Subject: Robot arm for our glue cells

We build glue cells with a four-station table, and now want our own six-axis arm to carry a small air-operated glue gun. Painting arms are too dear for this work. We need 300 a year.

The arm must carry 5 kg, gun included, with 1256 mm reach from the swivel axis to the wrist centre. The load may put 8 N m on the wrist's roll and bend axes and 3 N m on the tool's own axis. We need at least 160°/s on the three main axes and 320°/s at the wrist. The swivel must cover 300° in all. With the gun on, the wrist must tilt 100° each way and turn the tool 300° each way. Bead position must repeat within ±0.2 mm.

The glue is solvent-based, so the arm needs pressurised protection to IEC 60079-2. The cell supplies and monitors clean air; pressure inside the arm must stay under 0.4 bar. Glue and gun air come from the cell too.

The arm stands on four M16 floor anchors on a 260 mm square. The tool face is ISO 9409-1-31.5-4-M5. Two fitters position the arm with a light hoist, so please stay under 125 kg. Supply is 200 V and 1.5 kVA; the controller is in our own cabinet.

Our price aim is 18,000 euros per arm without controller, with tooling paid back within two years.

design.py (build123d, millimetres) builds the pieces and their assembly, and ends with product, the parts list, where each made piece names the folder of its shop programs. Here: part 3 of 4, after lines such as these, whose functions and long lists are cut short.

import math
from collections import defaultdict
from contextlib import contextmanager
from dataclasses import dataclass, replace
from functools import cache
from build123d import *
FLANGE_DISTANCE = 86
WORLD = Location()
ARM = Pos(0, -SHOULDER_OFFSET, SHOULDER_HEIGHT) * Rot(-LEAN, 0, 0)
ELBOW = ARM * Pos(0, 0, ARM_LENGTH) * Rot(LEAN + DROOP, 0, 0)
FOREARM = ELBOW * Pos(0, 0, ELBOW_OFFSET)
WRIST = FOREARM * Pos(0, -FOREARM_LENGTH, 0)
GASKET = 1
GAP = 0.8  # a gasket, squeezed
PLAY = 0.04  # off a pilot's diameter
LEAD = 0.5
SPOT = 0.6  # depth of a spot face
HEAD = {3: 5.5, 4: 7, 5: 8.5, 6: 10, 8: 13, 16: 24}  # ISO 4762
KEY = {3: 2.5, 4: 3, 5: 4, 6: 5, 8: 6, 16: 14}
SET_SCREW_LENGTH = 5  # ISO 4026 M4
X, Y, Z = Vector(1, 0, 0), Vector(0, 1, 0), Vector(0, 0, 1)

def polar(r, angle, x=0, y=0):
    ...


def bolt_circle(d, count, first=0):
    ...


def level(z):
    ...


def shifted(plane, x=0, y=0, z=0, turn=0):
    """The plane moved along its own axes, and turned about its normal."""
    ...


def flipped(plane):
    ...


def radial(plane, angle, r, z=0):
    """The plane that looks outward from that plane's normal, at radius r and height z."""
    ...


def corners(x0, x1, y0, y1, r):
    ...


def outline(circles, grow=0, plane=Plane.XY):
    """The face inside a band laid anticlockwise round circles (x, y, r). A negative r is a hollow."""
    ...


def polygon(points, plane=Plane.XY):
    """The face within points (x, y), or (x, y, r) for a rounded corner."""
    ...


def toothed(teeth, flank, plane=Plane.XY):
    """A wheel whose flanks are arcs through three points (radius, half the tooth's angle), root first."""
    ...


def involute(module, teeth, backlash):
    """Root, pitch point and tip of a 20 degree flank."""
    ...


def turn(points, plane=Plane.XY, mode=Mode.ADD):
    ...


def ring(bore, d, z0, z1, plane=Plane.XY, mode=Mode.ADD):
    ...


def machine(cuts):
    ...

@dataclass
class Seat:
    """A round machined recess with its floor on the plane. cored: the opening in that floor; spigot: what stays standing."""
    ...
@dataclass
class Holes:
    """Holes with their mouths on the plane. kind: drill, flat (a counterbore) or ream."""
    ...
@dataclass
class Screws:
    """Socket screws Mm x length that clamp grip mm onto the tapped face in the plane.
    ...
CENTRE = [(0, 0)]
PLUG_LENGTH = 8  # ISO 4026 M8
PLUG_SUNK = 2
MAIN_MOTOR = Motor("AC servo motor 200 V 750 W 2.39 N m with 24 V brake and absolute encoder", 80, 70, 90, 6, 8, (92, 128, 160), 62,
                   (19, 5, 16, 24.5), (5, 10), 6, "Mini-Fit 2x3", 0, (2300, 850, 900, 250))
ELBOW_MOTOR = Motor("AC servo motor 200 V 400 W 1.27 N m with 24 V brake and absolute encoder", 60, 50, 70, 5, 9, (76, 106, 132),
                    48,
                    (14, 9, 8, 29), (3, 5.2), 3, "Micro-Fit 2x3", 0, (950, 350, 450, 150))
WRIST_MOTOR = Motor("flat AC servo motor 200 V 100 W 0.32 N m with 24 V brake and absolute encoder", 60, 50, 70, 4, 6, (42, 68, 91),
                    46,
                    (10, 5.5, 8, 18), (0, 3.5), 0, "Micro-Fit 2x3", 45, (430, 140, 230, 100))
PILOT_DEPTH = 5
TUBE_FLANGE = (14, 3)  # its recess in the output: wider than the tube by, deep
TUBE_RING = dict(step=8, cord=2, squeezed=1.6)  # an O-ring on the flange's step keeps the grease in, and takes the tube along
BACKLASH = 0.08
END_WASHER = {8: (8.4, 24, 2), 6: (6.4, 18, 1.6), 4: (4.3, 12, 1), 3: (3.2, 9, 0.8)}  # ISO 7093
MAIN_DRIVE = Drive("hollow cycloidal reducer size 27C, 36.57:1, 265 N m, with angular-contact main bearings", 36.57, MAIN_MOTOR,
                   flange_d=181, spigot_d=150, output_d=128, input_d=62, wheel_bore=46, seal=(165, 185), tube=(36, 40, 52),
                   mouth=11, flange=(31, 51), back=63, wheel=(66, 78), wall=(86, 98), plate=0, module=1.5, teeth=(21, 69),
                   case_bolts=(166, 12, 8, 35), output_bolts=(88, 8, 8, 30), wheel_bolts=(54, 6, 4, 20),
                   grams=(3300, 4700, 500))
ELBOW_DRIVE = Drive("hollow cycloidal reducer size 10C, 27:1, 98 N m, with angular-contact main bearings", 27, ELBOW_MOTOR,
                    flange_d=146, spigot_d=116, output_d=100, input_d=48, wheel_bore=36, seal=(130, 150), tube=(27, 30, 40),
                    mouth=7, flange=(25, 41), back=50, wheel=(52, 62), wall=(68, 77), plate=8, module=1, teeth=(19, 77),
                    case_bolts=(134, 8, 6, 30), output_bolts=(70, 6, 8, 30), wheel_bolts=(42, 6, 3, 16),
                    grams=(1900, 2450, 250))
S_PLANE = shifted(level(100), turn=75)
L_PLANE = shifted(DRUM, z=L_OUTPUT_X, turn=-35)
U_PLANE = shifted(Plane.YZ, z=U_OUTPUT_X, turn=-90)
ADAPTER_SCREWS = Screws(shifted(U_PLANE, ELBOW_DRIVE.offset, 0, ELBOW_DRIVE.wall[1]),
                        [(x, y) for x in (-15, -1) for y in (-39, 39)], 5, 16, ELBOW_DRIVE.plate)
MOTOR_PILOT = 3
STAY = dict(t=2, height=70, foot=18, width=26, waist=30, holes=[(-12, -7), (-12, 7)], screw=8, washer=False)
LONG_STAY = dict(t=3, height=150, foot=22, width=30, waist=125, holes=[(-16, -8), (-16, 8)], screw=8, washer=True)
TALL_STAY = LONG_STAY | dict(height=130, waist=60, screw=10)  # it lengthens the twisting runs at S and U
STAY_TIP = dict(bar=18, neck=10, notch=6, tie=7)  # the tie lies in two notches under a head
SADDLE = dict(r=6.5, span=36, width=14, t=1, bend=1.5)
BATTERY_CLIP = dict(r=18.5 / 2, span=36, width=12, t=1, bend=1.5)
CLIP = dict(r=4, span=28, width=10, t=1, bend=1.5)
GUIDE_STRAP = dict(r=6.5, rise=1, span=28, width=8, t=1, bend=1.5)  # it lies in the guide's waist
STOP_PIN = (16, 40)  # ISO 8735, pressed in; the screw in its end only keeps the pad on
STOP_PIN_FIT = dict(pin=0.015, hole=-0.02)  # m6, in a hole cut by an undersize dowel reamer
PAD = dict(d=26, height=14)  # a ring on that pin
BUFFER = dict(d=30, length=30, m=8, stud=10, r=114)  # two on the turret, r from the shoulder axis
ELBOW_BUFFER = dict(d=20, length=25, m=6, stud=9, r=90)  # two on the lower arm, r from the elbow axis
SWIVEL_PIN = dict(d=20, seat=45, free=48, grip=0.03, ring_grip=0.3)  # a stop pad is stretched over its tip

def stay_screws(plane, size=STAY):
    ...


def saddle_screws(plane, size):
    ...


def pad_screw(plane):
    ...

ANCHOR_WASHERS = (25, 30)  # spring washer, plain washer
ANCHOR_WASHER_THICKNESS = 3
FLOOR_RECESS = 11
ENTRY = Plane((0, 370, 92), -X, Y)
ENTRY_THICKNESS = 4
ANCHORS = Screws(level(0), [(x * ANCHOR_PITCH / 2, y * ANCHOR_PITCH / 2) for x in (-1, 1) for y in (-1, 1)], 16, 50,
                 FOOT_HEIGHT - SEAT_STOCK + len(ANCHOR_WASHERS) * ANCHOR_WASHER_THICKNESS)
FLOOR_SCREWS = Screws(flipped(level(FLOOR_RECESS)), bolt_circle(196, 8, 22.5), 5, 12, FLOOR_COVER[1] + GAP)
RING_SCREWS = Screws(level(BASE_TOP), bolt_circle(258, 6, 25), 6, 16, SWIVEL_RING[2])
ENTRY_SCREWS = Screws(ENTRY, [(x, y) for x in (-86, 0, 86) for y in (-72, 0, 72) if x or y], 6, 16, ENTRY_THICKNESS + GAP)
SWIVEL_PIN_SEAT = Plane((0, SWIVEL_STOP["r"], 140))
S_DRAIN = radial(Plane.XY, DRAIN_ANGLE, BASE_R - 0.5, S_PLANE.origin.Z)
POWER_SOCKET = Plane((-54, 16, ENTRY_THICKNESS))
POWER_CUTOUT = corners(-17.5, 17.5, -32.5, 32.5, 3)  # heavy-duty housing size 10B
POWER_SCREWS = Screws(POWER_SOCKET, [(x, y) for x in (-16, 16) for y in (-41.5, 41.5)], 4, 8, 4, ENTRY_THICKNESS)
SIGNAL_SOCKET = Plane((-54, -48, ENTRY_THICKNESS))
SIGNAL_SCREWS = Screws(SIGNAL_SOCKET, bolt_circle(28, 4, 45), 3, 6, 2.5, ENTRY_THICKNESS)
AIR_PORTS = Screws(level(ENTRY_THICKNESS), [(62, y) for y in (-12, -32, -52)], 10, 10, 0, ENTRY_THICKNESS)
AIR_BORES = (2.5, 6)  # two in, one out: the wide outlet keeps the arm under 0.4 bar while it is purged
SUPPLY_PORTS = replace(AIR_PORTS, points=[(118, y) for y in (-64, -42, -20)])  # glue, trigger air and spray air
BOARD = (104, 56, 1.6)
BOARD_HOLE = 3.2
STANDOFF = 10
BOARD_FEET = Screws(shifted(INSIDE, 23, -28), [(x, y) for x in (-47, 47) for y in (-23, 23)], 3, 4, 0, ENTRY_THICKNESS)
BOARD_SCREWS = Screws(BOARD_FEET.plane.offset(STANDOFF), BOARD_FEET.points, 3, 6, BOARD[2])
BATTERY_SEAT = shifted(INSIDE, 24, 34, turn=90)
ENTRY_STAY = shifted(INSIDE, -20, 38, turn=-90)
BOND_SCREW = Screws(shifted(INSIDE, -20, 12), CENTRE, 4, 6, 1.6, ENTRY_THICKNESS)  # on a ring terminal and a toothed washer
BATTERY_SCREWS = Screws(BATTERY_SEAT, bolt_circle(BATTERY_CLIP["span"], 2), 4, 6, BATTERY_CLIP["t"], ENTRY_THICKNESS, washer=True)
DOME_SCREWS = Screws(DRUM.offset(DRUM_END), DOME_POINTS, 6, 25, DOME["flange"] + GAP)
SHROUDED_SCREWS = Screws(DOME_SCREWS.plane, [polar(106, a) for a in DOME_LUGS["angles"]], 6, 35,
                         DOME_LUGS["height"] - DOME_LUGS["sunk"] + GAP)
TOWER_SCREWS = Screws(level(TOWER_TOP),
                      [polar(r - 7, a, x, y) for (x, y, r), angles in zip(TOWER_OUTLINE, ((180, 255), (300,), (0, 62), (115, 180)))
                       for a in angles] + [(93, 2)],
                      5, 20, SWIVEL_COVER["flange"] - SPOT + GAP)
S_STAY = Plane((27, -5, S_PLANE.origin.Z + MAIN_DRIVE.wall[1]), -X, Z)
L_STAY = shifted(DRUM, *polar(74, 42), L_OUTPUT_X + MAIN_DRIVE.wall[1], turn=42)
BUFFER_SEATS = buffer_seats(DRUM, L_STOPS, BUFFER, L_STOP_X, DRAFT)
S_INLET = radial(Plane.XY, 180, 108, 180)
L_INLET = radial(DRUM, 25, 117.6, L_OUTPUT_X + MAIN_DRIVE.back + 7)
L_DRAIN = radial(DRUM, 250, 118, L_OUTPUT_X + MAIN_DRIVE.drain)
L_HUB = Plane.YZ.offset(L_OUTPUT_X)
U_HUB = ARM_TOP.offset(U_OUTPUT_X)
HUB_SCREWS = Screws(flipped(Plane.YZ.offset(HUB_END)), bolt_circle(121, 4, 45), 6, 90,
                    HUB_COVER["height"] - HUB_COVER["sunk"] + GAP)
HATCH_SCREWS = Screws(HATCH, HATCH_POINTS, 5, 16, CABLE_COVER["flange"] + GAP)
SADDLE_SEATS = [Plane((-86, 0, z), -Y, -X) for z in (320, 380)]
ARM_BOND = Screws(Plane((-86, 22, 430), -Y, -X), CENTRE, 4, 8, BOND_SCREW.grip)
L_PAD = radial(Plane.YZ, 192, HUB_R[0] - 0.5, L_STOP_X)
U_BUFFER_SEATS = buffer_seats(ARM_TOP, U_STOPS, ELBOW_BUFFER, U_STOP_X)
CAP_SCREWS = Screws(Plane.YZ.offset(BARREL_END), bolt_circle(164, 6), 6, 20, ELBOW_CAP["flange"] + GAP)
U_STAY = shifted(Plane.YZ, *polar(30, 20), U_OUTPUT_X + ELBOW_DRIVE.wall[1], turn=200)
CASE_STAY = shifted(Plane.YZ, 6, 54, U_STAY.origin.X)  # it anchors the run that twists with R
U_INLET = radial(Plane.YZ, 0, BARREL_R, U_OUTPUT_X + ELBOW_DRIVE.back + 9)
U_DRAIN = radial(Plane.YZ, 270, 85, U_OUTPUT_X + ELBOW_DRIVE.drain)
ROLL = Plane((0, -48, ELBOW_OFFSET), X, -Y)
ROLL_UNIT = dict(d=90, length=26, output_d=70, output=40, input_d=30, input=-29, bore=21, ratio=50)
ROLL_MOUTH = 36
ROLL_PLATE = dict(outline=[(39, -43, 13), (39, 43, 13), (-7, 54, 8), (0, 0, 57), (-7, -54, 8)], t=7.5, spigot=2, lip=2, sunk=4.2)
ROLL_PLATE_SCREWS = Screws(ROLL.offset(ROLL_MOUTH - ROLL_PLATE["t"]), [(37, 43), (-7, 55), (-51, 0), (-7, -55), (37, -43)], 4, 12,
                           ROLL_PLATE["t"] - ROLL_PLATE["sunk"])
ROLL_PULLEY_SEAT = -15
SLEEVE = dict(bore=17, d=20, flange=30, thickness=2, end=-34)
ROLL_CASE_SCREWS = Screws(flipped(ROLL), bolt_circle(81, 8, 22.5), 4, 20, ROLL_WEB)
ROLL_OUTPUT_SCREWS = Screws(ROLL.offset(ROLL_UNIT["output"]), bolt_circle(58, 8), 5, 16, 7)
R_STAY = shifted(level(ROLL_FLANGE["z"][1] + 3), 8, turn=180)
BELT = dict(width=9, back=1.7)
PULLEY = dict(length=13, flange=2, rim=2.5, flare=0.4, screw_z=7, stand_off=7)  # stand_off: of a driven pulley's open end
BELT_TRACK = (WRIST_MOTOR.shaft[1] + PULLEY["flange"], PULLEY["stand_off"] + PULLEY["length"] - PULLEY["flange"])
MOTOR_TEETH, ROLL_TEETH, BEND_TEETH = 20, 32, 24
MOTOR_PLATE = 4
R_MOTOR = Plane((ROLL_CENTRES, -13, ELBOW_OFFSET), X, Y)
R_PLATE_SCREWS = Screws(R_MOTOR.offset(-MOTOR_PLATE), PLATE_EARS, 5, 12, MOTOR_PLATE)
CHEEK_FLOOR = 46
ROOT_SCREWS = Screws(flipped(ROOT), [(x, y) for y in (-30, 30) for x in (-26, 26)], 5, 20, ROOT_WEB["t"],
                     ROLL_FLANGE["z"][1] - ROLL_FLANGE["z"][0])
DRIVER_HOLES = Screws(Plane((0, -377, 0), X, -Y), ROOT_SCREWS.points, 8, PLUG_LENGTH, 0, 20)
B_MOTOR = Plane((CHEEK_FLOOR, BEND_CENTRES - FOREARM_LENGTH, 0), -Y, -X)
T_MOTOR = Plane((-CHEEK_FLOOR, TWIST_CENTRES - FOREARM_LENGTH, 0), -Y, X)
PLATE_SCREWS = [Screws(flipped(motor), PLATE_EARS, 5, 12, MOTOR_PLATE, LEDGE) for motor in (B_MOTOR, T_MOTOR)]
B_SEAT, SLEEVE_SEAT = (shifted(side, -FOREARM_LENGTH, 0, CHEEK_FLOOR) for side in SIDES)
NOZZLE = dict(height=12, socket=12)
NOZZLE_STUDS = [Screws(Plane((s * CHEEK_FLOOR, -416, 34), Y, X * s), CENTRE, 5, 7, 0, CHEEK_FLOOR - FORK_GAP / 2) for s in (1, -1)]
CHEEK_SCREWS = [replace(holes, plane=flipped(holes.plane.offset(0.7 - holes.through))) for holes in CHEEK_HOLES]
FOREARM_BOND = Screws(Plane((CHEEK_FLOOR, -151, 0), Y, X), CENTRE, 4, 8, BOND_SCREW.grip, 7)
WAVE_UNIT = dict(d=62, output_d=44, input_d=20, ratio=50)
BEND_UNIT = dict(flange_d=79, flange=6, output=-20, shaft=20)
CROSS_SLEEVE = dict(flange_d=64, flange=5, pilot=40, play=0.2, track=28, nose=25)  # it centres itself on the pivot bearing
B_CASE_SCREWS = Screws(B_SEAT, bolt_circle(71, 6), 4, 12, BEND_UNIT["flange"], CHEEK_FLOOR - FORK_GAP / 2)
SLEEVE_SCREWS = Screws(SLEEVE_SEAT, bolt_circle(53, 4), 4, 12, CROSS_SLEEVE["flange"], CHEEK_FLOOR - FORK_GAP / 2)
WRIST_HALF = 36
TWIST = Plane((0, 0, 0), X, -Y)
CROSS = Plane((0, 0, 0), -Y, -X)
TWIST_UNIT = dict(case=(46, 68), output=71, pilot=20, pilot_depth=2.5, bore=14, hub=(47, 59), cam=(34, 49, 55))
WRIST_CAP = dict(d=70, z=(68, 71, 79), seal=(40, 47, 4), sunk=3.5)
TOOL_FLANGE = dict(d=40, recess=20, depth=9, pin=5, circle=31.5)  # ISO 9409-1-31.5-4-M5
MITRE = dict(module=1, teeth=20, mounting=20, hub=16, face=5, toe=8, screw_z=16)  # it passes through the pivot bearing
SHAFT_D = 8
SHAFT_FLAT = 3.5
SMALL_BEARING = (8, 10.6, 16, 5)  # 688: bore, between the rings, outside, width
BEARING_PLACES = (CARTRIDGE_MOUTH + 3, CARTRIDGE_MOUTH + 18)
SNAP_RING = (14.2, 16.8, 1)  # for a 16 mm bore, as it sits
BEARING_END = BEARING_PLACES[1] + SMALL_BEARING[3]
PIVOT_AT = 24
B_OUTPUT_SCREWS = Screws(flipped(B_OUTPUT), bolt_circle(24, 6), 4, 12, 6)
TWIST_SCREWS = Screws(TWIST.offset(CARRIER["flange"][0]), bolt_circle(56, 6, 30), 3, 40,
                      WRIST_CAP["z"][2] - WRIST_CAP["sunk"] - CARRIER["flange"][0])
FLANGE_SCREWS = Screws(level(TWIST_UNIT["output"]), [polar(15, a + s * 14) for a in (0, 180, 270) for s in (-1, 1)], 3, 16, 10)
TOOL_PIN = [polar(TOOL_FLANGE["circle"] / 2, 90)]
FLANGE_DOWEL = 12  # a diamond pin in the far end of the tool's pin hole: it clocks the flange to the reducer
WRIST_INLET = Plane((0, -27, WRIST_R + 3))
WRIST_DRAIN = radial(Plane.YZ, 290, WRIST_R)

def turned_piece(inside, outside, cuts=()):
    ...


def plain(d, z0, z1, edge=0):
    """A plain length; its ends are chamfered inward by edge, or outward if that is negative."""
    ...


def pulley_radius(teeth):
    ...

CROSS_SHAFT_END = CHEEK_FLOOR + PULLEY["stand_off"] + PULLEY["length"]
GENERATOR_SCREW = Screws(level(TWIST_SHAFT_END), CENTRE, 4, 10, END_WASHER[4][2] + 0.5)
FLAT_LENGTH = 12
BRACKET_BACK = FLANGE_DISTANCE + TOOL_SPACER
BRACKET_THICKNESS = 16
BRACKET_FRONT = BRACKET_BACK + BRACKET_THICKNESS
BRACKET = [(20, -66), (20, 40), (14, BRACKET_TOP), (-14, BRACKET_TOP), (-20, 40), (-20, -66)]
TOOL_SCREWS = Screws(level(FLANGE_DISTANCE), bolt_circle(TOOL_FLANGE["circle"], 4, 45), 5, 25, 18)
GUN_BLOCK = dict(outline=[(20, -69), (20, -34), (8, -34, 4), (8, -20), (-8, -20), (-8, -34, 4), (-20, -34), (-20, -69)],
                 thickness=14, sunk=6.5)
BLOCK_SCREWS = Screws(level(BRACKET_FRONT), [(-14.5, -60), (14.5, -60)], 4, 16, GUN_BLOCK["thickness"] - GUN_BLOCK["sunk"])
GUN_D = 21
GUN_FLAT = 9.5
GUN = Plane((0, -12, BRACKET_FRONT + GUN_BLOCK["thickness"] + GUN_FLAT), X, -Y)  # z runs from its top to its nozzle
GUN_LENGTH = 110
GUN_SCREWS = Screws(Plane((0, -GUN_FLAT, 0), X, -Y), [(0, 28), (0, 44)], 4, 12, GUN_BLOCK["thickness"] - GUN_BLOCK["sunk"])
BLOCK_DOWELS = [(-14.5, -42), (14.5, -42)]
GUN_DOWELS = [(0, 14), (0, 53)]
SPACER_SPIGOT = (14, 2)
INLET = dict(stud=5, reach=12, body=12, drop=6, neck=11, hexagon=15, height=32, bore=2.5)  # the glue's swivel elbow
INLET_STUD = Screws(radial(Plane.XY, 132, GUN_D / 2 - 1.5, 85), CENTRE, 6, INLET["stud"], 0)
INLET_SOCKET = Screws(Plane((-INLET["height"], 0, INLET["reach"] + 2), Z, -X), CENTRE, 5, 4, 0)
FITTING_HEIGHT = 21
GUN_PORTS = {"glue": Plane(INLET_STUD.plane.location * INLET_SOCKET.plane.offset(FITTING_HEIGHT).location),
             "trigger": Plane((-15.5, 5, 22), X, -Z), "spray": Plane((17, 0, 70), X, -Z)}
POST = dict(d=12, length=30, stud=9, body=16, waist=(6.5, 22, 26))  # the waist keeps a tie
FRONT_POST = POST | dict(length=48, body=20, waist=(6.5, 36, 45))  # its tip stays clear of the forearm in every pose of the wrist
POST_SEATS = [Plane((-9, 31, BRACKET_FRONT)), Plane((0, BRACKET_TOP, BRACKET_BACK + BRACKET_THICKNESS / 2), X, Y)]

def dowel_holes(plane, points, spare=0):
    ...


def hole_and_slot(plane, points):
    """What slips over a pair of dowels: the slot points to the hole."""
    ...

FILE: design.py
GUN_BRACKET_CUTS = [*TOOL_SCREWS.passing(BRACKET_THICKNESS, BRACKET_FRONT - FLANGE_DISTANCE - TOOL_SCREWS.grip,
                                         level(BRACKET_BACK)),
                    Holes(level(BRACKET_FRONT), CENTRE, 8, BRACKET_THICKNESS, True),
                    Holes(level(BRACKET_FRONT), TOOL_PIN, TOOL_FLANGE["pin"], BRACKET_THICKNESS, True, "ream"),
                    Seat(flipped(level(BRACKET_BACK + SPACER_SPIGOT[1] + 0.5)), SPACER_SPIGOT[0], SPACER_SPIGOT[1] + 0.5, fit=True),
                    *hole_and_slot(level(BRACKET_FRONT), BLOCK_DOWELS),
                    BLOCK_SCREWS.tapped(), Screws(POST_SEATS[0], CENTRE, 6, POST["stud"], 0, BRACKET_THICKNESS).tapped(),
                    Screws(POST_SEATS[1], CENTRE, 6, POST["stud"], 0).tapped()]


def make_gun_bracket():
    with BuildPart() as part:
        extrude(polygon(BRACKET, level(BRACKET_BACK)), BRACKET_THICKNESS, Z)
        machine(GUN_BRACKET_CUTS)
    return part.part


GUN_SEAT = Plane((0, GUN.origin.Y, GUN_BLOCK["thickness"]), -X, Z)
BLOCK_PINS = dowel_holes(Plane((0, 0, 0), -X, -Z), BLOCK_DOWELS)
GUN_PINS = dowel_holes(GUN_SCREWS.plane, GUN_DOWELS)
GUN_BLOCK_CUTS = [*BLOCK_SCREWS.passing(GUN_BLOCK["thickness"], GUN_BLOCK["sunk"]), BLOCK_PINS, *hole_and_slot(GUN_SEAT, GUN_DOWELS),
                  *GUN_SCREWS.passing(GUN_BLOCK["thickness"], GUN_BLOCK["sunk"], flipped(Plane(GUN_SEAT.origin)))]


def make_gun_block():
    with BuildPart() as part:
        extrude(polygon(GUN_BLOCK["outline"]), GUN_BLOCK["thickness"], Z)
        machine(GUN_BLOCK_CUTS)
    return part.part


def post_section(size):
    r, end, foot, body = size["d"] / 2, size["length"], -size["stud"], size["body"]
    return plain(0, foot, end), [(2.3, foot), (3, foot + 0.7), (3, 0), (r, 0), (r, body), (r - 2, body + 2),
                                 (r - 2, end - 1), (r - 3, end)]


POST_RELIEF = (4.6, 2)


def post(size):
    with BuildPart() as part:
        add(turned_piece(*post_section(size)))
        ring(POST_RELIEF[0], size["d"], -POST_RELIEF[1], 0, mode=Mode.SUBTRACT)
        ring(size["waist"][0], size["d"], *size["waist"][1:], mode=Mode.SUBTRACT)
    return part.part


def make_hose_post():
    return post(POST)


def make_front_post():
    return post(FRONT_POST)


# ---------------------------------------------------------------- bent sheet
def stay(size):
    """An angle, bent round its own thickness, whose upright bar takes a cable tie. The bar's outer face lies on x = 0."""
    foot, t, height = size["foot"], size["t"], size["height"]
    with BuildPart() as part:
        extrude(polygon([(-foot, 0), (0, 0, 2 * t), (0, height), (-t, height), (-t, t, t), (-foot, t)], Plane.XZ),
                size["width"] / 2, both=True)
        extrude(polygon(stay_outline(size, -1, 0), Plane.YZ), foot + 1, both=True, mode=Mode.INTERSECT)
        machine(stay_screws(Plane.XY, size).passing(t))
    return part.part


def make_cable_stay():
    return stay(STAY)


def make_entry_stay():
    return stay(LONG_STAY)


def make_tall_stay():
    return stay(TALL_STAY)


def stay_outline(size, start, rise):
    """Across and along the upright, from start; rise is added to its heights."""
    bar, neck, top = STAY_TIP["bar"] / 2, STAY_TIP["neck"] / 2, size["height"] + rise
    low, high = (top - STAY_TIP["tie"] + side * STAY_TIP["notch"] / 2 for side in (-1, 1))
    half = [(size["width"] / 2, start), (size["width"] / 2, 14 + rise), (bar, size["waist"] + rise),
            (bar, low, 1), (neck, low, 0.5), (neck, high, 0.5), (bar, high, 1), (bar, top, 2)]
    return half + [(-p[0], *p[1:]) for p in reversed(half)]


def saddle(size):
    """A strap over a bundle of radius r that lies on z = 0, or rise above it."""
    r, t, bend, end = size["r"], size["t"], size["bend"], size["span"] / 2 + 5
    crown, top = r - 1, 2 * r + size.get("rise", 0)
    with BuildPart() as part:
        outer = [(end, t), (r + t, t, bend), (r + t, top + t, crown + t)]
        inner = [(r, top, crown), (r, 0, bend + t), (end, 0)]
        left = [(-p[0], *p[1:]) for p in reversed(inner + outer)]
        extrude(polygon(inner + outer + left, Plane.XZ), size["width"] / 2, both=True)
        machine(saddle_screws(Plane.XY, size).passing(t))
    return part.part


def make_cable_saddle():
    return saddle(SADDLE)


def make_hose_clip():
    return saddle(CLIP)


def make_guide_strap():
    return saddle(GUIDE_STRAP)


def make_encoder_board():
    with BuildPart() as part:
        Box(*BOARD, align=(Align.CENTER, Align.CENTER, Align.MIN))
        with Locations(*BOARD_FEET.points):
            Hole(BOARD_HOLE / 2)
    return part.part


# ---------------------------------------------------------------- bought units
def motor_body(motor, z0, z1):
    """The square frame, its corners fluted for the screws."""
    half = motor.frame / 2
    extrude(outline(corners(-half, half, -half, half, 0.19 * motor.frame), 0, level(z0)), z1 - z0)
    flutes = [outline([(*polar(motor.circle / 2, a), HEAD[motor.m] / 2 + 1), (*polar(motor.circle, a), motor.frame / 2)], 0,
                      level(z0)) for a in range(45, 360, 90)]
    extrude(flutes, z1 - z0, Z, mode=Mode.SUBTRACT)


def make_stator(motor):
    half, end = motor.frame / 2, motor.ends[0]
    with BuildPart() as part:
        motor_body(motor, motor.flange, end)
        extrude(outline(corners(-half, half, -half, half, 0.3 * motor.frame - 10)), motor.flange)
        ring(0, motor.pilot - PLAY, -MOTOR_PILOT, 0)
        ring(0, motor.shaft[0] + 0.1, -MOTOR_PILOT, end, mode=Mode.SUBTRACT)
        ring(0, half + 1, 11.9, end - 5.9, mode=Mode.SUBTRACT)
        machine(motor.screws(Plane.XY, 0).passing(motor.flange))
    return part.part


def end_screw(motor, plane=Plane.XY):
    return Screws(flipped(plane.offset(-motor.shaft[3])), CENTRE, motor.end_screw, 16, END_WASHER[motor.end_screw][2] + 0.5)


def make_rotor(motor):
    d, shoulder, tip_d, tip = motor.shaft
    width, reach = motor.key
    with BuildPart() as part:
        ring(0, d, -shoulder, motor.ends[1])
        ring(0, motor.frame / 2, 12, motor.ends[0] - 6)
        ring(0, tip_d - 0.02, -tip, -shoulder)
        if width:
            with Locations((0, 0, 1 - tip)):
                Box(reach, width - 0.02, tip - shoulder - 3, align=(Align.MIN, Align.CENTER, Align.MIN))
            machine([end_screw(motor).tapped()])
        else:
            with Locations((reach, 0, -tip)):
                Box(2, tip_d, FLAT_LENGTH, align=(Align.MIN, Align.CENTER, Align.MIN), mode=Mode.SUBTRACT)
    return part.part


def make_brake(motor):
    with BuildPart() as part:
        motor_body(motor, *motor.ends[:2])
        extrude(outline(corners(-8, 8, -motor.frame / 13, motor.frame / 13, 1), 0, motor.socket(True)), -14)
        ring(0, motor.shaft[0] + 0.1, *motor.ends[:2], mode=Mode.SUBTRACT)
    return part.part


def make_encoder(motor):
    _, z0, z1 = motor.ends
    with BuildPart() as part:
        turn([(0, z0 + 1), (12, z0 + 1), (12, z0), (motor.encoder_d / 2, z0), (motor.encoder_d / 2, z1, 3), (0, z1)])
        extrude(outline(corners(-8, 8, -3.5, 3.5, 1), 0, motor.socket(False)), -10)
    return part.part


def make_reducer_case(drive):
    with BuildPart() as part:
        ring(drive.output_d + 0.1, drive.spigot_d - PLAY, PILOT_DEPTH + 1, drive.back)
        ring(drive.output_d + 0.1, drive.flange_d, *drive.flange)
        ring(0, drive.output_d + 8.1, 13.95, drive.back - 7.95, mode=Mode.SUBTRACT)  # main bearings
        screws = drive.case_screws()
        machine(screws.passing(screws.grip, 0, screws.plane))
    return part.part


def make_reducer_output(drive):
    with BuildPart() as part:
        ring(drive.tube[1] + 2, drive.output_d - PLAY, 0, drive.back - 1)
        ring(drive.tube[1] + 2, drive.output_d + 8, 14, drive.back - 8)
        ring(0, drive.input_d + 0.1, drive.flange[0] - 0.1, drive.back, mode=Mode.SUBTRACT)
        ring(0, drive.input_d + 8.1, drive.back - 14.05, drive.back - 5.95, mode=Mode.SUBTRACT)
        ring(0, drive.tube[1] + TUBE_FLANGE[0], 0, TUBE_FLANGE[1], mode=Mode.SUBTRACT)
        machine([drive.output_screws().tapped()])
    return part.part


def make_reducer_input(drive):
    with BuildPart() as part:
        ring(drive.tube[1] + 2, drive.input_d, drive.flange[0], drive.wheel[0])
        ring(drive.tube[1] + 2, drive.input_d + 8, drive.back - 14, drive.back - 6)  # input bearing
        ring(drive.tube[1] + 2, drive.wheel_bore - PLAY, drive.wheel[0], drive.wheel[0] + 5)
        machine([drive.wheel_screws().tapped()])
    return part.part


def in_frame(screws, frame):
    """The same screws, seen from a piece that stands on the plane frame."""
    return Screws(Plane(frame.location.inverse() * screws.plane.location), screws.points, screws.m, screws.length, screws.grip,
                  screws.through)


ROLL_CASE_HOLES = in_frame(ROLL_CASE_SCREWS, ROLL).tapped()
ROLL_OUTPUT_HOLES = in_frame(ROLL_OUTPUT_SCREWS, ROLL).tapped()
BEND_OUTPUT_HOLES = in_frame(B_OUTPUT_SCREWS, Plane.YZ.offset(CHEEK_FLOOR)).tapped()
TWIST_OUTPUT_HOLES = FLANGE_SCREWS.tapped()


def make_roll_unit_case():
    with BuildPart() as part:
        ring(ROLL_UNIT["output_d"] + 0.1, ROLL_UNIT["d"] - PLAY, 0, ROLL_UNIT["length"])
        ring(0, ROLL_UNIT["output_d"] + 4.1, 15.95, 23.05, mode=Mode.SUBTRACT)  # crossed rollers
        machine([ROLL_CASE_HOLES])
    return part.part

def make_roll_unit_output():
    face = ROLL_UNIT["output"]
    with BuildPart() as part:
        turn(plain(ROLL_UNIT["output_d"] - PLAY, 1, face, 1) + plain(ROLL_UNIT["bore"], 1, face)[::-1])
        ring(ROLL_UNIT["bore"], ROLL_UNIT["output_d"] + 4, 16, 23)
        ring(0, ROLL_UNIT["input_d"] + 0.1, 0, 30.1, mode=Mode.SUBTRACT)
        ring(0, 46.1, 4.95, 14.05, mode=Mode.SUBTRACT)
        ring(0, SLEEVE["flange"], face - SLEEVE["thickness"], face, mode=Mode.SUBTRACT)
        machine([ROLL_OUTPUT_HOLES])
    return part.part


def make_roll_wave_generator():
    with BuildPart() as part:
        ring(ROLL_UNIT["bore"], ROLL_UNIT["input_d"] - 0.02, ROLL_UNIT["input"], 30)
        ring(ROLL_UNIT["bore"], 46, 5, 14)
        ring(ROLL_UNIT["bore"], ROLL_UNIT["input_d"] + 4, ROLL_PULLEY_SEAT, 0)
        with Locations((ROLL_UNIT["input_d"] / 2 - 0.5, 0, ROLL_UNIT["input"])):
            Box(2, 12, FLAT_LENGTH, align=(Align.MIN, Align.CENTER, Align.MIN), mode=Mode.SUBTRACT)
    return part.part


def make_bend_unit_case():
    with BuildPart() as part:
        ring(WAVE_UNIT["output_d"] + 0.1, WAVE_UNIT["d"] - PLAY, BEND_UNIT["output"] + 3, 0)
        ring(12.1, BEND_UNIT["flange_d"], 0, BEND_UNIT["flange"])
        ring(0, WAVE_UNIT["output_d"] + 6.1, -14.05, -7.95, mode=Mode.SUBTRACT)  # crossed rollers
        machine(B_CASE_SCREWS.passing(BEND_UNIT["flange"]))
    return part.part


def make_bend_unit_output():
    with BuildPart() as part:
        ring(0, WAVE_UNIT["output_d"] - PLAY, BEND_UNIT["output"], -0.5)
        ring(0, WAVE_UNIT["output_d"] + 6, -14, -8)
        ring(0, WAVE_UNIT["input_d"] + 0.1, -7.1, 0, mode=Mode.SUBTRACT)
        machine([BEND_OUTPUT_HOLES])
    return part.part


def make_bend_wave_generator():
    with BuildPart() as part:
        ring(0, WAVE_UNIT["input_d"], -7, -0.1)
        ring(0, 12, -1, PULLEY["stand_off"])
        ring(0, SHAFT_D - 0.02, 0, BEND_UNIT["shaft"])
        with Locations((SHAFT_FLAT, 0, BEND_UNIT["shaft"])):
            Box(2, SHAFT_D, FLAT_LENGTH - 1, align=(Align.MIN, Align.CENTER, Align.MAX), mode=Mode.SUBTRACT)
    return part.part


def make_twist_unit_case():
    back, front = TWIST_UNIT["case"]
    with BuildPart() as part:
        ring(WAVE_UNIT["output_d"] + 0.1, WAVE_UNIT["d"] - PLAY, back, front)
        ring(0, WAVE_UNIT["output_d"] + 6.1, front - 9.05, front - 2.95, mode=Mode.SUBTRACT)  # crossed rollers
        machine(TWIST_SCREWS.passing(front - back, 0, level(back)))
    return part.part


def make_twist_unit_output():
    (back, front), face, (cam, _, cam_end) = TWIST_UNIT["case"], TWIST_UNIT["output"], TWIST_UNIT["cam"]
    with BuildPart() as part:
        ring(TWIST_UNIT["bore"], WAVE_UNIT["output_d"], back + 0.5, face)
        ring(TWIST_UNIT["bore"], WAVE_UNIT["output_d"] + 6, front - 9, front - 3)
        ring(0, WAVE_UNIT["input_d"] + 2, back, TWIST_UNIT["hub"][1] + 1, mode=Mode.SUBTRACT)
        ring(0, cam + 0.1, back, cam_end + 1, mode=Mode.SUBTRACT)
        ring(0, TWIST_UNIT["pilot"], face - TWIST_UNIT["pilot_depth"], face, mode=Mode.SUBTRACT)
        machine([TWIST_OUTPUT_HOLES, Holes(FLANGE_SCREWS.plane, TOOL_PIN, TOOL_FLANGE["pin"], FLANGE_DOWEL / 2, kind="ream")])
    return part.part


def make_twist_wave_generator():
    with BuildPart() as part:
        ring(SHAFT_D, WAVE_UNIT["input_d"], *TWIST_UNIT["hub"])
        ring(SHAFT_D, *TWIST_UNIT["cam"])
        with Locations((SHAFT_FLAT + 0.02, 0, TWIST_UNIT["hub"][0])):
            Box(2, SHAFT_D, FLAT_LENGTH, align=(Align.MIN, Align.CENTER, Align.MIN))  # D bore
    return part.part


MITRE_SCREW_HOLE = Screws(Plane((MITRE["hub"] / 2, 0, MITRE["screw_z"]), Y, X), CENTRE, 4, SET_SCREW_LENGTH, 0,
                          (MITRE["hub"] - SHAFT_D) / 2 + 1).tapped()


def make_mitre_gear():
    """The cones' apex is the origin."""
    module, teeth = MITRE["module"], MITRE["teeth"]
    cone = module * teeth / math.sqrt(2)
    flank = [(math.tan(math.pi / 4 + math.atan((r - cone) / cone)), a * math.sqrt(2))
             for r, a in involute(module, teeth * math.sqrt(2), BACKLASH)]
    heel, toe = cone * math.sqrt(2), (cone - MITRE["face"]) * math.sqrt(2)
    front, back = toe / 2 - module, heel / 2 + 1.7 * module
    with BuildPart() as part:
        loft([toothed(teeth, [(slope * z, a) for slope, a in flank], shifted(level(z), turn=90 / teeth))
              for z in (front - 0.5, back + 0.5)], ruled=True)
        turn([(0, MITRE["toe"]), (toe - MITRE["toe"], MITRE["toe"]), (toe - front, front), (heel - front, front),
              (heel - back, back), (0, back)], mode=Mode.INTERSECT)
        ring(0, MITRE["hub"], back - 0.3, MITRE["mounting"])
        ring(0, SHAFT_D, 0, MITRE["mounting"], mode=Mode.SUBTRACT)
        machine([MITRE_SCREW_HOLE])
    return part.part


def make_belt(teeth, centres):
    """The motor's pulley stands on the origin."""
    # The belt's teeth are left off
    wheels = [(0, 0, pulley_radius(MOTOR_TEETH)), (centres, 0, pulley_radius(teeth))]
    with BuildPart() as part:
        extrude(outline(wheels, BELT["back"]), BELT["width"])
        extrude(outline(wheels), BELT["width"], mode=Mode.SUBTRACT)
    return part.part


def make_ring(bore, d, width):
    return turned_piece(plain(bore, 0, width), plain(d, 0, width))


def make_inner_ring(bore, race, d, width):
    return make_ring(bore, race, width)


def make_outer_ring(bore, race, d, width):
    return make_ring(race + 0.1, d, width)


def make_lip_seal(bore, d, width):
    """The lip is drawn 0.15 into its track."""
    r, s = bore / 2, (d - bore) / 2
    with BuildPart() as part:
        turn([(r + 0.2 * s, 0), (r + s, 0), (r + s, width), (r + 0.75 * s, width), (r + 0.75 * s, 0.3 * width),
              (r + 0.4 * s, 0.3 * width),
              (r + 0.3 * s, 0.85 * width), (r - 0.15, 0.8 * width), (r - 0.15, 0.6 * width)])
    return part.part


def make_stop_pad():
    return make_ring(STOP_PIN[0], PAD["d"], PAD["height"])


def make_stop_pin():
    d, length = STOP_PIN
    ends = (PAD["height"] - length, PAD["height"])
    return turned_piece(plain(0, *ends), plain(d + STOP_PIN_FIT["pin"], *ends, 1), [pad_screw(Plane.XY).tapped()])


def make_stop_buffer(size):
    r, stem = size["d"] / 2, size["m"] / 2
    with BuildPart() as part:
        turn([(0, -size["stud"]), (stem, -size["stud"]), (stem, 0), (r, 0), (r, size["length"], 2), (0, size["length"])])
    return part.part


def make_o_ring(drive):
    with BuildPart() as part:
        Torus((drive.tube[1] + TUBE_RING["step"] + TUBE_RING["cord"]) / 2, TUBE_RING["cord"] / 2)
    return part.part


def make_snap_ring():
    bore, d, width = SNAP_RING
    with BuildPart() as part:
        ring(bore, d, 0, width)
        Box(d, d / 3, 2 * width, align=(Align.MIN, Align.CENTER, Align.CENTER), mode=Mode.SUBTRACT)
    return part.part


def hexagon(across, plane=Plane.XY):
    return polygon(bolt_circle(across / math.cos(math.pi / 6), 6), plane)


def make_screw(m, length):
    with BuildPart() as part:
        turn([(0, -length), (0.38 * m, -length), (m / 2, 0.12 * m - length), (m / 2, 0), (HEAD[m] / 2, 0), (HEAD[m] / 2, 0.9 * m),
              (HEAD[m] / 2 - 0.09 * m, m), (0, m)])
        extrude(hexagon(KEY[m], level(0.45 * m)), m, Z, mode=Mode.SUBTRACT)
    return part.part


def make_anchor_screw():
    with BuildPart() as part:
        add(make_screw(ANCHORS.m, ANCHORS.grip))  # the length that lies in the floor is left off
        for layer, d in enumerate(ANCHOR_WASHERS):  # the loose washers are drawn in one with the screw
            top, bottom = -layer * ANCHOR_WASHER_THICKNESS, -(layer + 1) * ANCHOR_WASHER_THICKNESS
            turn([(0, bottom), (d / 2, bottom), (d / 2, top), (0, top)])
    return part.part


def make_set_screw(m, length):
    with BuildPart() as part:
        turn([(0, -length), (0.375 * m, -length), (m / 2, m / 8 - length), (m / 2, 0), (0, 0)])
        extrude(hexagon(m / 2), 0.46 * length, -Z, mode=Mode.SUBTRACT)
    return part.part


def make_dowel_pin(d, length):
    return turned_piece(plain(0, 0, length), plain(d, 0, length, LEAD))


def make_diamond_pin(d, length):
    """Its round half is pressed in. The other half bears only on two lands, which look along y."""
    shank, head = (d + 0.008) / 2, (d - 0.008) / 2  # m6, g6
    land, flank = (d / 6, 0.47 * d), 0.4 * d
    side = [(land[0] / 2, -d), (land[0], -land[1]), (flank, 0), land, (land[0] / 2, d)]
    with BuildPart() as part:
        turn([(0, 0), (shank - LEAD, 0), (shank, LEAD), (shank, length / 2), (head, length / 2), (head, length - LEAD),
              (head - LEAD, length), (0, length)])
        for angle in (0, 180):
            extrude(polygon([*side, (d, d), (d, -d)], shifted(level(length / 2), turn=angle)), length, Z, mode=Mode.SUBTRACT)
    return part.part


NIPPLE_STUD = 6.5


def make_grease_nipple():
    with BuildPart() as part:
        extrude(hexagon(9), 3, Z)
        turn([(0, -NIPPLE_STUD), (4, -NIPPLE_STUD), (4, 3), (2, 5), (3.2, 8, 1.5), (1.5, 10), (0, 10)])
    return part.part


STANDOFF_HOLE = Screws(level(STANDOFF), CENTRE, 3, 6, BOARD[2]).tapped()


def make_standoff():
    with BuildPart() as part:
        extrude(hexagon(5.5), STANDOFF, Z)
        ring(0, 3, -BOARD_FEET.length, 0)
        machine([STANDOFF_HOLE])
    return part.part


def make_air_union(bore):
    r = bore / 2 + 4
    with BuildPart() as part:
        extrude(hexagon(15), 5, Z)
        turn([(0, -16), (4, -16), (4, -AIR_PORTS.length), (5, -AIR_PORTS.length), (5, 5), (r, 5), (r, 16), (0, 16)])
        ring(0, bore, -16, 16, mode=Mode.SUBTRACT)
    return part.part


def make_union_nut():
    with BuildPart() as part:
        extrude(hexagon(16), 5, Z)
        ring(0, AIR_PORTS.m, 0, 5, mode=Mode.SUBTRACT)
    return part.part


def make_purge_nozzle():
    """A swivel head on a blind stud. The hose comes from +x, and the jet leaves toward -x."""
    with BuildPart() as part:
        extrude(hexagon(8), 4, Z)
        ring(0, 5, -NOZZLE_STUDS[0].length, NOZZLE["height"])
        head = Plane((0, 0, NOZZLE["height"]), Y, X)
        turn([(0, -9), (2, -9), (4, -5), (4, NOZZLE["socket"]), (0, NOZZLE["socket"])], head)
        ring(0, AIR_BORES[0], -9, NOZZLE["socket"], head, Mode.SUBTRACT)
    return part.part


def make_power_socket():
    with BuildPart() as part:
        extrude(outline(corners(-21.5, 21.5, -46.5, 46.5, 4)), POWER_SCREWS.grip)
        extrude(outline(corners(-21.5, 21.5, -36.5, 36.5, 5)), 29)
        extrude(outline(POWER_CUTOUT, -0.5), -10)
        extrude(outline(POWER_CUTOUT, 0, level(16)), 13, mode=Mode.SUBTRACT)
        with Locations(level(16)), GridLocations(5, 8, 6, 7):
            Cylinder(0.8, 9, align=(Align.CENTER, Align.CENTER, Align.MIN))
        machine(POWER_SCREWS.passing(POWER_SCREWS.grip))
    return part.part


def make_signal_socket():
    with BuildPart() as part:
        extrude(outline(corners(-13, 13, -13, 13, 3)), SIGNAL_SCREWS.grip)
        turn([(0, -9), (9.8, -9), (9.8, 0), (11, 0), (11, 22), (9.5, 22), (9.5, 10), (0, 10)])
        machine(SIGNAL_SCREWS.passing(SIGNAL_SCREWS.grip))
    return part.part


BATTERY_LENGTH = 50.5  # ER18505


def make_battery_clip():
    return saddle(BATTERY_CLIP)


def make_battery():
    return turned_piece(plain(0, 0, BATTERY_LENGTH), plain(2 * BATTERY_CLIP["r"], 0, BATTERY_LENGTH, 1))


def make_glue_gun():
    """A needle valve: air cylinder above, fluid body, air cap and retaining nut below."""
    r = GUN_D / 2
    with BuildPart() as part:
        turn([(0, 0), (r + 0.5, 0, 1), (r + 0.5, 4), (r, 4), (r, 76), (r - 1.5, 77), (r - 1.5, 79), (r - 0.5, 80), (r - 0.5, 96),
              (5, 98), (5, 107), (1, GUN_LENGTH), (0, GUN_LENGTH)])
        extrude(hexagon(13, level(101)), 6, Z)
        with Locations((0, -GUN_FLAT, 0)):
            Box(GUN_D, 3, 76, align=(Align.CENTER, Align.MAX, Align.MIN), mode=Mode.SUBTRACT)
        for port in (GUN_PORTS["trigger"], GUN_PORTS["spray"]):  # its two air elbows
            x, y, z = port.offset(-17).origin
            ring(0, 7, 0, math.hypot(x, y) + 4.5, Plane((0, 0, z), Z, (x, y, 0)))
            turn([(0, -21), (4, -21), (4, -5), (3, -5), (3, -2), (4.5, -2), (4.5, 0), (0, 0)], port)
        machine([GUN_SCREWS.tapped(), Seat(INLET_STUD.plane, 11, 3), INLET_STUD.tapped(), GUN_PINS])
        ring(0, 0.7, INLET_STUD.plane.origin.Z, GUN_LENGTH, mode=Mode.SUBTRACT)
    return part.part


def make_gun_inlet():
    """A swivel elbow. Its stud points to -z, and its hexagon stands beside the gun's barrel, along -x."""
    size, socket, half = INLET, INLET_SOCKET.plane, INLET["body"] / 2
    with BuildPart() as part:
        extrude(polygon([(size["drop"], 1.5), (size["drop"], size["reach"] + half, 3), (-size["neck"], size["reach"] + half),
                         (-size["neck"], 5.5), (-4.5, 1.5)], Plane.XZ), half, both=True)
        extrude(hexagon(size["hexagon"], shifted(socket, turn=30)), size["neck"] - size["height"])
        turn([(0, -size["stud"]), (3, -size["stud"]), (3, 0), (4, 0), (4, 2), (0, 2)])
        ring(0, size["bore"], -size["stud"], socket.origin.Z + 2, mode=Mode.SUBTRACT)
        ring(0, size["bore"] + 0.5, -size["height"] - 2, 0, socket, Mode.SUBTRACT)
        machine([INLET_SOCKET.tapped()])
    return part.part


def make_hose_fitting():
    top, stud = FITTING_HEIGHT, INLET_SOCKET.length
    with BuildPart() as part:
        extrude(hexagon(8), 8, Z)
        turn([(0, -stud), (2.5, -stud), (2.5, 8), (3.2, 8), (3.2, 10), (4.2, 10), (4.2, top - 3), (3.2, top - 3), (3.2, top - 1.5),
              (4.8, top - 1.5), (4.8, top), (0, top)])
        ring(0, INLET["bore"], -stud, top, mode=Mode.SUBTRACT)
    return part.part


# ---------------------------------------------------------------- order of assembly: every copy, its place and its body
# Socket screws are class 12.9.
# Screws, set screws and fittings go in with medium thread locker, which also seals the holes that are tapped right through.
# The faces of reducers, motors and sockets take liquid gasket. Neither film is drawn
PLACES = defaultdict(list)
BODIES = defaultdict(list)
JOINS = []
STEPS = [[]]
FRAMES = {"base": WORLD, "turret": WORLD, "lower arm": ARM, "elbow": ELBOW, "forearm": FOREARM, "wrist": WRIST,
          "tool": WRIST * TWIST.location}


def on(link, plane=Plane.XY):
    """A plane of that link, in the product's frame."""
    return Plane(FRAMES[link] * plane.location)


def upon(plane, inner):
    return Plane(plane.location * inner.location)


def copy(name, body, plane):
    PLACES[name].append(plane.location)
    BODIES[body].append(f"{name}-{len(PLACES[name])}")
    return BODIES[body][-1]


def step(copies, way, travel, then=None):
    """then: a second move, further out."""
    path = {"path": [list(way * travel), list(then)]} if then else {"from": list(way), "travel": travel}
    STEPS[-1].append({"put": copies, **(path if STEPS[-1] else {})})
    return copies


def put(name, body, plane, travel=40, way=None, then=None):
    """One copy. With no way given it comes down the plane's normal, or up it if travel is negative."""
    return step([copy(name, body, plane)], way or plane.z_dir * math.copysign(1, travel), abs(travel), then)[0]


def put_all(name, body, planes, travel=20, then=None):
    return step([copy(name, body, plane) for plane in planes], planes[0].z_dir, travel, then)


def screw(screws, body, frame=Plane.XY, travel=0, then=None, kind="Screw"):
    if screws.washer:
        put_all(f"Washer M{screws.m}", body, [upon(frame, seat) for seat in screws.heads(screws.lift)], screws.length + 1, then)
    return put_all(f"{kind} M{screws.m}x{screws.length}", body, [upon(frame, head) for head in screws.heads()],
                   travel or screws.length + 1, then)


@contextmanager
def bench(name, way, travel):
    STEPS.append([])
    yield
    STEPS[-2].append({"group": name, "steps": STEPS[-1]})
    STEPS.pop()
    step(["@" + name], way, travel)


def fit_motor(size, axis, body, plane):
    parts = [copy(f"{size} motor {part}", f"{axis} rotor" if part == "rotor" else body, plane)
             for part in ("stator", "rotor", "brake", "encoder")]
    MOTORS[axis] = dict(zip(("stator", "rotor", "brake", "encoder"), step(parts, plane.z_dir, 40)), plane=plane)


def fit_cover(cover, gasket, screws, body, lift=70, then=None):
    frame = on(body)
    put(gasket, body, upon(frame, screws.plane.offset((GAP - GASKET) / 2)), lift, then=then)
    put(cover, body, upon(frame, screws.plane.offset(GAP)), lift, then=then)
    screw(screws, body, frame, max(66, screws.length + 1), then, "Cover screw")


def fit_pad(plane):
    JOINS.append([put("Stop pin", "lower arm", plane, STOP_PIN[1]), "Lower arm-1", "press"])
    put("Stop pad", "lower arm", plane, 16)
    put("Wide washer M8", "lower arm", pad_screw(plane).plane, 15)
    screw(pad_screw(plane), "lower arm")


def fit_track(size, drive, hub, body, casting_copy):
    JOINS.append([put(f"{size} seal track", body, on(body, hub).offset(drive.track[0]), 20), casting_copy, "press"])


def fit_stay(plane, body, kind="Cable stay"):
    """Gives the copy, and the place of the tie near its tip."""
    size = {"Cable stay": STAY, "Tall stay": TALL_STAY, "Entry stay": LONG_STAY}[kind]
    name = put(kind, body, plane, 150)
    screw(stay_screws(plane, size), body)
    return name, plane.offset(size["height"] - STAY_TIP["tie"])


def fit_reducer(size, drive, axis, plane, housing, hub, link):
    """The reducer takes its wheel and tube on the bench, and goes into the housing from the output's side."""
    with bench(f"{axis} reducer", -plane.z_dir, 130):
        parts = step([copy(f"{size} reducer case", housing, plane), copy(f"{size} reducer output", link, on(link, hub)),
                      copy(f"{size} reducer input", f"{axis} input", plane)], plane.z_dir, 10)
        wheel = put(f"{size} wheel", f"{axis} input", plane.offset(drive.wheel[0]))
        screw(drive.wheel_screws(plane), f"{axis} input")
        put(f"{size} O-ring", link, plane.offset(TUBE_FLANGE[1] - TUBE_RING["squeezed"] / 2), -10)
        put(f"{size} cable tube", link, plane, -110)
        put(f"{size} liner", link, plane, -110)
    screw(drive.case_screws(plane), housing)
    seals = [put(f"{size} seal", housing, plane.offset(drive.mouth), -40),
             put(f"{size} tube seal", housing, flipped(plane.offset(drive.wall[1])), -160)]
    GEARING[axis] = dict(zip(("case", "output", "input"), parts), wheel=wheel, plane=plane, seals=seals)


def fit_pinion(size, drive, axis):
    plane, body = MOTORS[axis]["plane"], f"{axis} rotor"
    GEARING[axis]["pinion"] = put(f"{size} pinion", body, plane.offset(-drive.motor.shaft[1] - drive.pinion_length), -30)
    end = end_screw(drive.motor, plane)
    put(f"Wide washer M{end.m}", body, end.plane.offset(0.5), 15)
    screw(end, body)


def fit_main_motor(size, axis, plane):
    seat = MAIN_DRIVE.motor_plane(plane)
    with bench(f"{axis} motor", seat.z_dir, 170):
        fit_motor(size, axis, "turret", seat)
        fit_pinion("Main", MAIN_DRIVE, axis)
    screw(MAIN_MOTOR.screws(seat, 20), "turret")


def fit_plug(mouth, body, sunk=PLUG_SUNK):
    put("Plug", body, on(body, mouth).offset(-sunk), PLUG_LENGTH + sunk + 2)


def fit_dowelled(name, plane, holes):
    piece = put(name, "tool", plane)
    for point in holes.points:
        JOINS.append([put("Gun dowel", "tool", upon(plane, shifted(holes.plane, *point, -holes.depth)), 10), piece, "press"])


def fit_set_screw(body, hub, flat, z):
    put("Set screw", body, radial(hub, 0, flat + SET_SCREW_LENGTH, z), 20)


def fit_pulley(name, body, plane, travel, flat=SHAFT_FLAT):
    """On the bench, against a shoulder."""
    wheel = put(name, body, plane, travel)
    fit_set_screw(body, plane, flat, PULLEY["screw_z"])
    return wheel


def fit_belt_motor(axis, body, plane, way):
    with bench(f"{axis} motor", plane.z_dir * way, 130):
        fit_motor("Wrist", axis, body, plane)
        put("Motor plate", body, plane.offset(-MOTOR_PLATE), -30)
        screw(WRIST_MOTOR.screws(plane, 10), body)
        GEARING[axis]["pinion"] = fit_pulley("Small pulley", f"{axis} rotor", flipped(plane.offset(-WRIST_MOTOR.shaft[1])), 20)


def fit_belt(axis, name, body, motor, turned=0):
    plane = shifted(flipped(motor), z=(sum(BELT_TRACK) - BELT["width"]) / 2, turn=turned)
    GEARING[axis]["belt"] = copy(name, body, plane)
    # The endless belt is slipped over its pulleys' open ends, and tensioned by sliding the motor in its slots
    STEPS[-1].append({"put": [GEARING[axis]["belt"]], "in_place": "wound"})


def fit_wave_unit(kind, axis, housing, link, plane, travel):
    parts = [copy(f"{kind} {part}", body, plane)
             for part, body in (("unit case", housing), ("unit output", link), ("wave generator", f"{axis} input"))]
    GEARING[axis].update(zip(("case", "output", "input"), step(parts, plane.z_dir, travel)), plane=plane)


def fit_bearing(size, inner, outer, plane, travel):
    """inner and outer: the body of each ring."""
    return step([copy(f"Bearing {size} inner", inner, plane), copy(f"Bearing {size} outer", outer, plane)],
                plane.z_dir * math.copysign(1, travel), abs(travel))


def fit_cartridge(case, shaft, fixed, turning, plane):
    """A mitre gear on its shaft. The two bearings are pressed on by their inner rings before the shaft goes in."""
    housing = put(case, fixed, plane)
    with bench(f"{shaft.lower()} bearings", -plane.z_dir, 60):
        spindle = put(shaft, turning, plane)
        near, _ = fit_bearing(688, turning, fixed, plane.offset(BEARING_PLACES[0]), 50)
        put("Bearing spacer", turning, plane.offset(BEARING_PLACES[0] + SMALL_BEARING[3]), 50)
        far, _ = fit_bearing(688, turning, fixed, plane.offset(BEARING_PLACES[1]), 50)
        JOINS.extend([inner, spindle, "press"] for inner in (near, far))
    JOINS.append([put("Snap ring", fixed, plane.offset(BEARING_PLACES[0] - SNAP_RING[2]), -20), housing, "snap"])
    put("Shim", turning, plane.offset(MITRE["mounting"]), -20)
    gear = put("Mitre gear", turning, plane, -20)
    fit_set_screw(turning, plane, SHAFT_FLAT, MITRE["screw_z"])
    return gear


MOTORS, GEARING, STAYS = {}, defaultdict(dict), {}

# Base and turret
put("Base", "base", Plane.XY)
fit_track("Main", MAIN_DRIVE, S_PLANE, "base", "Base-1")
put("Swivel ring", "base", RING_SCREWS.plane, 80)
screw(RING_SCREWS, "base")
fit_plug(S_DRAIN, "base")
JOINS.append([put("Swivel pin", "base", SWIVEL_PIN_SEAT, 90), "Base-1", "press"])
JOINS.append([put("Stop pad", "base", SWIVEL_PIN_SEAT.offset(SWIVEL_PIN["free"]), 16), "Swivel pin-1", "press"])
with bench("turret", Z, 150):
    put("Turret", "turret", Plane.XY)
    fit_reducer("Main", MAIN_DRIVE, "S", S_PLANE, "turret", S_PLANE, "base")
    for buffer_seat in BUFFER_SEATS:
        put("Stop buffer", "turret", buffer_seat, BUFFER["stud"] + 2)
    for inlet in (S_INLET, L_INLET):
        put("Grease nipple", "turret", inlet, 15)
    fit_plug(L_DRAIN, "turret")
screw(MAIN_DRIVE.output_screws(S_PLANE), "base")
fit_reducer("Main", MAIN_DRIVE, "L", L_PLANE, "turret", L_HUB, "lower arm")
STAYS.update(S=fit_stay(S_STAY, "turret", "Tall stay"), L=fit_stay(L_STAY, "turret"))
for motor_size, main_axis, main_plane in (("Main", "S", S_PLANE), ("Shoulder", "L", L_PLANE)):
    fit_main_motor(motor_size, main_axis, main_plane)
    JOINS.extend([seal, "Turret-1", "press"] for seal in GEARING[main_axis]["seals"])

# Lower arm
with bench("lower arm", -X, 60):
    put("Lower arm", "lower arm", on("lower arm"))
    fit_track("Main", MAIN_DRIVE, L_HUB, "lower arm", "Lower arm-1")
    fit_track("Elbow", ELBOW_DRIVE, U_HUB, "lower arm", "Lower arm-1")
    fit_pad(on("lower arm", L_PAD))
    for buffer_seat in U_BUFFER_SEATS:
        put("Elbow buffer", "lower arm", on("lower arm", buffer_seat), ELBOW_BUFFER["stud"] + 1, then=X * 40)
screw(MAIN_DRIVE.output_screws(L_HUB), "lower arm", on("lower arm"))

# Elbow, with its own drive
with bench("elbow", X, 80):
    put("Elbow housing", "elbow", on("elbow"))
    fit_reducer("Elbow", ELBOW_DRIVE, "U", on("elbow", U_PLANE), "elbow", U_HUB, "lower arm")
    JOINS.extend([seal, "Elbow housing-1", "press"] for seal in GEARING["U"]["seals"])
    put("Grease nipple", "elbow", on("elbow", U_INLET), 15)
    fit_plug(U_DRAIN, "elbow")
    STAYS.update(U=fit_stay(on("elbow", U_STAY), "elbow", "Tall stay"), case=fit_stay(on("elbow", CASE_STAY), "elbow"))
    U_MOTOR = on("elbow", ELBOW_DRIVE.motor_plane(U_PLANE))
    with bench("U motor", X, 190):
        fit_motor("Elbow", "U", "elbow", U_MOTOR)
        put("Motor adapter", "elbow", U_MOTOR.offset(-ELBOW_DRIVE.plate), -40)
        screw(ELBOW_MOTOR.screws(U_MOTOR, 16), "elbow")
        fit_pinion("Elbow", ELBOW_DRIVE, "U")
    screw(ADAPTER_SCREWS, "elbow", on("elbow"))
screw(ELBOW_DRIVE.output_screws(U_HUB), "lower arm", on("lower arm"))

# Roll unit, its belt and motor, then the forearm
R_PLANE = on("elbow", ROLL)
with bench("roll unit", R_PLANE.z_dir, 90):
    fit_wave_unit("Roll", "R", "elbow", "forearm", R_PLANE, 10)
    GEARING["R"]["wheel"] = fit_pulley("Roll pulley", "R input", flipped(R_PLANE.offset(ROLL_PULLEY_SEAT)), 20,
                                       ROLL_UNIT["input_d"] / 2 - 0.5)
screw(ROLL_CASE_SCREWS, "elbow", on("elbow"))
fit_belt("R", "Roll belt", "elbow", on("elbow", R_MOTOR), 180)
fit_belt_motor("R", "elbow", on("elbow", R_MOTOR), 1)
screw(R_PLATE_SCREWS, "elbow", on("elbow"))
with bench("roll plate", R_PLANE.z_dir, 30):
    put("Roll plate", "elbow", flipped(R_PLANE.offset(ROLL_MOUTH)))
    JOINS.append([put("Roll seal", "elbow", flipped(R_PLANE.offset(ROLL_MOUTH - ROLL_PLATE["lip"])), 20), "Roll plate-1", "press"])
screw(ROLL_PLATE_SCREWS, "elbow", on("elbow"), kind="Cover screw")
put("Roll sleeve", "forearm", R_PLANE, 90)
put("Roll flange", "forearm", R_PLANE)
screw(ROLL_OUTPUT_SCREWS, "forearm", on("elbow"))
STAYS["R"] = fit_stay(upon(R_PLANE, R_STAY), "forearm")
put("Forearm", "forearm", on("forearm"), 110, way=R_PLANE.z_dir)
for root_point, driver_hole in zip(ROOT_SCREWS.points, DRIVER_HOLES.heads()):
    # Each screw is handed in through a motor window.
    screw(replace(ROOT_SCREWS, points=[root_point]), "forearm", on("forearm"), 120, Vector(-4 * root_point[0], 0, -root_point[1]))
    fit_plug(driver_hole, "forearm", DRIVER_HOLES.through - PLUG_LENGTH - 1)

# Wrist, between the cheeks
B_PLANE, CROSS_PLANE, T_PLANE = on("forearm", B_SEAT), on("wrist", CROSS), on("wrist", TWIST)
with bench("wrist", T_PLANE.z_dir, 120):
    put("Wrist housing", "wrist", on("wrist"))
    fit_plug(WRIST_DRAIN, "wrist")
    JOINS.append([put("Bend seal", "wrist", flipped(B_PLANE.offset(WRIST_HALF - CHEEK_FLOOR - 1)), -10), "Wrist housing-1",
                  "press"])
with bench("bend unit", X, 50):
    fit_wave_unit("Bend", "B", "forearm", "wrist", B_PLANE, 10)
    GEARING["B"]["wheel"] = fit_pulley("Bend pulley", "B input", flipped(B_PLANE.offset(BEND_UNIT["shaft"])), -20)
screw(B_CASE_SCREWS, "forearm", on("forearm"))
screw(B_OUTPUT_SCREWS, "wrist", on("wrist"), 110)
JOINS.append([fit_bearing(6805, "forearm", "wrist", CROSS_PLANE.offset(PIVOT_AT), 45)[1], "Wrist housing-1", "press"])
JOINS.append([put("Pivot seal", "wrist", flipped(CROSS_PLANE.offset(WRIST_HALF)), -40), "Wrist housing-1", "press"])
with bench("cross shaft", -X, 70):
    GEARING["T"]["driver"] = fit_cartridge("Cross sleeve", "Cross shaft", "forearm", "T cross shaft", CROSS_PLANE)
    JOINS.append([put("Cross seal", "forearm", flipped(CROSS_PLANE.offset(CHEEK_FLOOR + CROSS_SLEEVE["flange"] - LEAD)), -25),
                  "Cross sleeve-1", "press"])
    # Retaining compound makes the spacer's bore grease-tight.
    JOINS.append([put("Pulley spacer", "T cross shaft", CROSS_PLANE.offset(BEARING_END), 30), "Cross shaft-1", "glue"])
    GEARING["T"]["wheel"] = fit_pulley("Small pulley", "T cross shaft", flipped(CROSS_PLANE.offset(CROSS_SHAFT_END)), -20)
screw(SLEEVE_SCREWS, "forearm", on("forearm"))
with bench("twist shaft", T_PLANE.z_dir, 80):
    GEARING["T"]["driven"] = fit_cartridge("Twist carrier", "Twist shaft", "wrist", "T input", T_PLANE)
put("Generator spacer", "T input", T_PLANE.offset(BEARING_END))
fit_wave_unit("Twist", "T", "wrist", "tool", T_PLANE, 40)
put("Wide washer M4", "T input", T_PLANE.offset(TWIST_UNIT["hub"][1]))
screw(GENERATOR_SCREW, "T input", T_PLANE)
put("Wrist cap", "wrist", T_PLANE)
screw(TWIST_SCREWS, "wrist", on("wrist"))
JOINS.append([put("Twist seal", "wrist", flipped(T_PLANE.offset(WRIST_CAP["z"][2] - 1)), -10), "Wrist cap-1", "press"])
with bench("tool flange", T_PLANE.z_dir, 40):
    put("Tool flange", "tool", T_PLANE)
    for pin_name, pin_seat in (("Flange dowel", flipped(shifted(T_PLANE, *TOOL_PIN[0], TWIST_UNIT["output"] + FLANGE_DOWEL / 2, 90))),
                               ("Dowel pin", shifted(T_PLANE, *TOOL_PIN[0], FLANGE_DISTANCE - 7))):
        JOINS.append([put(pin_name, "tool", pin_seat), "Tool flange-1", "press"])
screw(FLANGE_SCREWS, "tool", T_PLANE)

put("Screw M6x8", "wrist", on("wrist", WRIST_INLET.offset(-SPOT)), 15)
for cheek_screws in CHEEK_SCREWS:
    screw(cheek_screws, "forearm", on("forearm"), then=Z * 40, kind="Cover screw")

# Purge nozzles, wrist motors and belts
NOZZLES = [(put("Purge nozzle", "forearm", seat, 30), seat) for seat in (on("forearm", screws.plane) for screws in NOZZLE_STUDS)]
for wrist_axis, motor_seat, belt_name, plate_screws in zip("BT", (B_MOTOR, T_MOTOR), ("Bend belt", "Twist belt"), PLATE_SCREWS):
    fit_belt_motor(wrist_axis, "forearm", on("forearm", motor_seat), -1)
    fit_belt(wrist_axis, belt_name, "forearm", on("forearm", motor_seat))
    screw(plate_screws, "forearm", on("forearm"))

# The harness is drawn through the arm, and connected to the entry plate before that is closed
PLATE = ENTRY.offset(GAP)
put("Entry gasket", "base", ENTRY.offset((GAP - GASKET) / 2))
with bench("entry", Y, 110):
    put("Entry plate", "base", PLATE)
    put("Power socket", "base", upon(PLATE, POWER_SOCKET))
    screw(POWER_SCREWS, "base", PLATE)
    put("Signal socket", "base", upon(PLATE, SIGNAL_SOCKET))
    screw(SIGNAL_SCREWS, "base", PLATE)
    for union, air_port in zip(["Air union"] * 2 + ["Vent union"] + ["Hose union"] * 3, AIR_PORTS.heads() + SUPPLY_PORTS.heads()):
        put(union, "base", upon(PLATE, air_port), 20)
        put("Union nut", "base", flipped(upon(PLATE, air_port).offset(-ENTRY_THICKNESS)), 20)
    put_all("Standoff", "base", [upon(PLATE, foot) for foot in BOARD_FEET.heads()])
    put("Encoder board", "base", upon(PLATE, BOARD_SCREWS.plane))
    screw(BOARD_SCREWS, "base", PLATE)
    BATTERY = upon(PLATE, upon(BATTERY_SEAT, Plane((0, -BATTERY_LENGTH / 2, BATTERY_CLIP["r"]), X, Y)))
    put("Battery", "base", BATTERY, way=-Y)
    JOINS.append([put("Battery clip", "base", upon(PLATE, BATTERY_SEAT)), "Battery-1", "clamp"])
    screw(BATTERY_SCREWS, "base", PLATE)
    STAYS["base"] = fit_stay(upon(PLATE, ENTRY_STAY), "base", "Entry stay")
    screw(BOND_SCREW, "base", PLATE)
screw(ENTRY_SCREWS, "base")
screw(ARM_BOND, "lower arm", on("lower arm"))
screw(FOREARM_BOND, "forearm", on("forearm"))
SADDLES = []
for saddle_seat in (on("lower arm", seat) for seat in SADDLE_SEATS):
    SADDLES.append((put("Cable saddle", "lower arm", saddle_seat, 90), saddle_seat))
    screw(saddle_screws(saddle_seat, SADDLE), "lower arm")

# Covers
put("Floor guard", "base", level(FLOOR_RECESS - GAP), -40)
fit_cover("Floor cover", "Floor gasket", FLOOR_SCREWS, "base")
fit_cover("Swivel cover", "Swivel gasket", TOWER_SCREWS, "turret", 42, X * 300)
fit_cover("Shoulder dome", "Dome gasket", DOME_SCREWS, "turret")
screw(SHROUDED_SCREWS, "turret", travel=70, kind="Cover screw")
fit_cover("Hub cover", "Hub gasket", HUB_SCREWS, "lower arm")
fit_cover("Cable cover", "Cable gasket", HATCH_SCREWS, "lower arm")
fit_cover("Elbow cap", "Cap gasket", CAP_SCREWS, "elbow")
